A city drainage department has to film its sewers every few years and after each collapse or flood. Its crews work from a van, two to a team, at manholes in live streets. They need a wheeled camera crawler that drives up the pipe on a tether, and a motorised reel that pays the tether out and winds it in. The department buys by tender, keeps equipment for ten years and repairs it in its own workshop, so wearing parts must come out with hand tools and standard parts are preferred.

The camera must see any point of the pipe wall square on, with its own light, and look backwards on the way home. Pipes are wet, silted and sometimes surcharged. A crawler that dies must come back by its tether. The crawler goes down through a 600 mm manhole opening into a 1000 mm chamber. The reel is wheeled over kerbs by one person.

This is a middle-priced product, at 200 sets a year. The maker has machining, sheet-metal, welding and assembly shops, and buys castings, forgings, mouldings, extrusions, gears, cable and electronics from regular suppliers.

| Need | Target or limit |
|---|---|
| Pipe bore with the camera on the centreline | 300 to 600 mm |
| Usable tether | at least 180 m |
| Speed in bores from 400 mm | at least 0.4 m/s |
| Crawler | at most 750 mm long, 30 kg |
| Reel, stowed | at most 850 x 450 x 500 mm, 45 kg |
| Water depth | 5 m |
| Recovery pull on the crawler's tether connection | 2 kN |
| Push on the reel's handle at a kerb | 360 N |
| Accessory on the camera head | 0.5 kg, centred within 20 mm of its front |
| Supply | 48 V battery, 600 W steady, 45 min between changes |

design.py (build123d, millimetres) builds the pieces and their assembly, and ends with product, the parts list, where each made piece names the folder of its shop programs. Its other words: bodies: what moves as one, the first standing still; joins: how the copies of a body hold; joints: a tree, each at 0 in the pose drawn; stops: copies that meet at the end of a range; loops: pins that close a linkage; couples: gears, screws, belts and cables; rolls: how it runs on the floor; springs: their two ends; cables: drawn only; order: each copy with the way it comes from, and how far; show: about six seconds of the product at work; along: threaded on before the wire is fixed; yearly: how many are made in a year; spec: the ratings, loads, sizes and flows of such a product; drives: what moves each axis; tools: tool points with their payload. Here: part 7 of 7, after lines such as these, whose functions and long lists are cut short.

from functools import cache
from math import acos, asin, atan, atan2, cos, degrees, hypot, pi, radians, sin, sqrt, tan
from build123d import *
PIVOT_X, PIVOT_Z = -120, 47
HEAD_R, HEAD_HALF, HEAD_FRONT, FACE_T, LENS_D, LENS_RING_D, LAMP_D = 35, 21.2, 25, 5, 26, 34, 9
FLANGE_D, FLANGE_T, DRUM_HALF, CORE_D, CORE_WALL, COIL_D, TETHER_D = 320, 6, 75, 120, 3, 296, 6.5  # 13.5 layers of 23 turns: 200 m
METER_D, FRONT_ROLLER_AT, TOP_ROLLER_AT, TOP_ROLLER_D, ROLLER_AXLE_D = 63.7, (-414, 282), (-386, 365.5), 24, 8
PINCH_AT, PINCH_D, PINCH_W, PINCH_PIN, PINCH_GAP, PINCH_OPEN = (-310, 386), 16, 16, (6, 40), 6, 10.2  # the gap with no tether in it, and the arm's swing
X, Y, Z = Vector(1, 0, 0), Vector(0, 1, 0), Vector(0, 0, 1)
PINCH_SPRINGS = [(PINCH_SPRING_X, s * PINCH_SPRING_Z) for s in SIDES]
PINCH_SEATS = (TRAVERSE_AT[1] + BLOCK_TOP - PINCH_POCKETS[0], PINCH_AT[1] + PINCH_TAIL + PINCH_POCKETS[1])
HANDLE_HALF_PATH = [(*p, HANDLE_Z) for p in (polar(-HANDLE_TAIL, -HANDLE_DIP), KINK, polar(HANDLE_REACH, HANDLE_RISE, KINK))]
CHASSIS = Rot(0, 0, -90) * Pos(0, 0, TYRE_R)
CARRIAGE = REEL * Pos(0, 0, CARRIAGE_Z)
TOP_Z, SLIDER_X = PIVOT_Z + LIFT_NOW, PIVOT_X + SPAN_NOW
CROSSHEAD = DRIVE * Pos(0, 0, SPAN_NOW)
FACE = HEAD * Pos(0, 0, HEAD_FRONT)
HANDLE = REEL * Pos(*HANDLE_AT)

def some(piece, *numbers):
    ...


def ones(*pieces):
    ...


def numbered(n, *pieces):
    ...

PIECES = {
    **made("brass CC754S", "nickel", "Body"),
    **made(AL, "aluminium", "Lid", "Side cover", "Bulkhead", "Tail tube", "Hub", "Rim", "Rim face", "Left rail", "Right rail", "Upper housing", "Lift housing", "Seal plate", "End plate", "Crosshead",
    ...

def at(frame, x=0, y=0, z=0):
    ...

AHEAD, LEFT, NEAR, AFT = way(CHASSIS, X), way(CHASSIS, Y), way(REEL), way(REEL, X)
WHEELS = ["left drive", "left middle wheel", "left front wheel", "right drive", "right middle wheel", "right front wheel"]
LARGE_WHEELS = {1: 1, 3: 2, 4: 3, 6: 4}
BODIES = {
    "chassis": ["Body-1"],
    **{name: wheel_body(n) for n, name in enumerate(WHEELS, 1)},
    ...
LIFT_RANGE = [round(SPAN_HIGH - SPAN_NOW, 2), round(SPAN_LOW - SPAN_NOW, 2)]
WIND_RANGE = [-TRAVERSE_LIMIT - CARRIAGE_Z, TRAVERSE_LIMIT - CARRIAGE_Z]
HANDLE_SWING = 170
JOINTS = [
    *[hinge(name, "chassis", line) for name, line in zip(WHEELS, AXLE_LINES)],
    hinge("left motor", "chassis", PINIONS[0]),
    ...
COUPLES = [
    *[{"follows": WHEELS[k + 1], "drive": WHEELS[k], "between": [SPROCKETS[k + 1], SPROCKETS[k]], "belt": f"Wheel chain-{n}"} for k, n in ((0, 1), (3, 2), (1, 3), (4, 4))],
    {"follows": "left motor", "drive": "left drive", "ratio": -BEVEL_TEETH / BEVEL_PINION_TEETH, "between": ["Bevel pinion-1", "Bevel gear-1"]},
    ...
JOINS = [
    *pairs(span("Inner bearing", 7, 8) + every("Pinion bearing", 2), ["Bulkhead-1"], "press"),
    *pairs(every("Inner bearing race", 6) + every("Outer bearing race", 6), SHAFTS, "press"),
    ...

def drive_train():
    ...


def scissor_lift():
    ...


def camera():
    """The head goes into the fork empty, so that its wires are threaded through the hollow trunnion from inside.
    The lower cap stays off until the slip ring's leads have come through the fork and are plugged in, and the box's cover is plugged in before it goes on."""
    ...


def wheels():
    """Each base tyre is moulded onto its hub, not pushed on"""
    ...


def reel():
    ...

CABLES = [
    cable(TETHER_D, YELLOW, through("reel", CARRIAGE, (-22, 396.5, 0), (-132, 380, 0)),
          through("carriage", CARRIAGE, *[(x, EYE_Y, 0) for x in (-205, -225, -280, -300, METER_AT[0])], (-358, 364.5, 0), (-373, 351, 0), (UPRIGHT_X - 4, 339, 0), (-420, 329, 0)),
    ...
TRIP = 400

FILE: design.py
product = {
    "name": "Pipe inspection crawler with motorised tether reel",
    "yearly": 200,
    "pieces": PIECES,
    "bodies": BODIES,
    "joins": JOINS,
    "joints": JOINTS,
    "loops": [{"between": ["crosshead", "outer links"], "at": at(CROSSHEAD), "axis": LEFT},
              {"between": ["chassis", "inner links"], "type": "slot", "at": at(CHASSIS, SLIDER_X, 0, PIVOT_Z), "axis": LEFT, "along": AHEAD}],
    "couples": COUPLES,
    "stops": [*[{"joint": "lift", "at": end, "between": ["Slider sleeve-1", "Upper housing-1"]} for end in LIFT_RANGE],
              *[{"joint": "level wind", "at": end, "between": ["Follower nut-1", housing]} for end, housing in zip(WIND_RANGE, some("Traverse housing", 2, 1))],
              *[{"joint": "pinch arm", "at": end, "between": ["Pinch arm-1", "Carriage block-1"]} for end in (-PINCH_OPEN, 0)],
              {"joint": "handle", "at": 0, "between": ["Handle-1", "Handle stop-1"]}, {"joint": "handle", "at": HANDLE_SWING, "between": ["Handle-1", "Cross bar-1"]}],
    "springs": [{"copy": f"Pinch spring-{n}", "from": ["carriage", at(CARRIAGE, x, PINCH_SEATS[0], z)], "to": ["pinch arm", at(CARRIAGE, x, PINCH_SEATS[1], z)]} for n, (x, z) in enumerate(PINCH_SPRINGS, 1)],
    "rolls": {"along": AHEAD, "wheels": [[WHEELS[axle - 1], f"Tyre-{n}"] for axle, n in LARGE_WHEELS.items()]},
    "drives": [
        *[{"joint": joint, "by": numbered(n, "Drive motor", "Drive motor shaft"), "rated": 10, "peak": 18, "speed": 306} for n, joint in enumerate(WHEELS[::3], 1)],
        {"joint": "lift", "by": ones("Lift motor", "Lift motor shaft"), "rated": 520, "peak": 800, "speed": 7},
        {"joint": "camera roll", "by": ones("Roll motor", "Roll motor shaft"), "rated": 1, "peak": 1.5, "speed": 45},
        {"joint": "camera tilt", "by": ones("Tilt motor", "Tilt motor shaft"), "rated": 0.5, "peak": 0.8, "speed": 40},
        {"joint": "drum", "by": ones("Reel motor", "Reel motor shaft"), "rated": 20, "peak": 40, "speed": 490, "brake": True}],
    "tools": [{"on": "Face plate-1", "at": at(FACE, z=FACE_T), "payload_kg": 0.5}],
    "cables": CABLES,
    "order": drive_train() + scissor_lift() + camera() + wheels() + reel(),
    "show": [{"light": True, "seconds": 0.3},
             {"move": {"roll": TRIP, "payout": TRIP, "drum": degrees(2 * TRIP / COIL_D), "measuring wheel": degrees(2 * TRIP / METER_D)}, "seconds": 1.8},
             {"move": {"lift": LIFT_RANGE[0]}, "seconds": 0.8}, {"move": {"camera tilt": 80}, "seconds": 0.6}, {"move": {"camera roll": 360}, "seconds": 1.5},
             {"move": {"camera tilt": 0, "lift": LIFT_RANGE[1]}, "seconds": 1.2}],
    "spec": {"grams": 65000, "volts": 48, "watts": 600,
             "loads": [{"on": "Tether plug-1", "newtons": 2000, "way": -AHEAD}, {"on": "Handle-1", "newtons": 360, "way": -Z, "at": at(HANDLE, *HANDLE_HALF_PATH[-1][:2])}]},
}
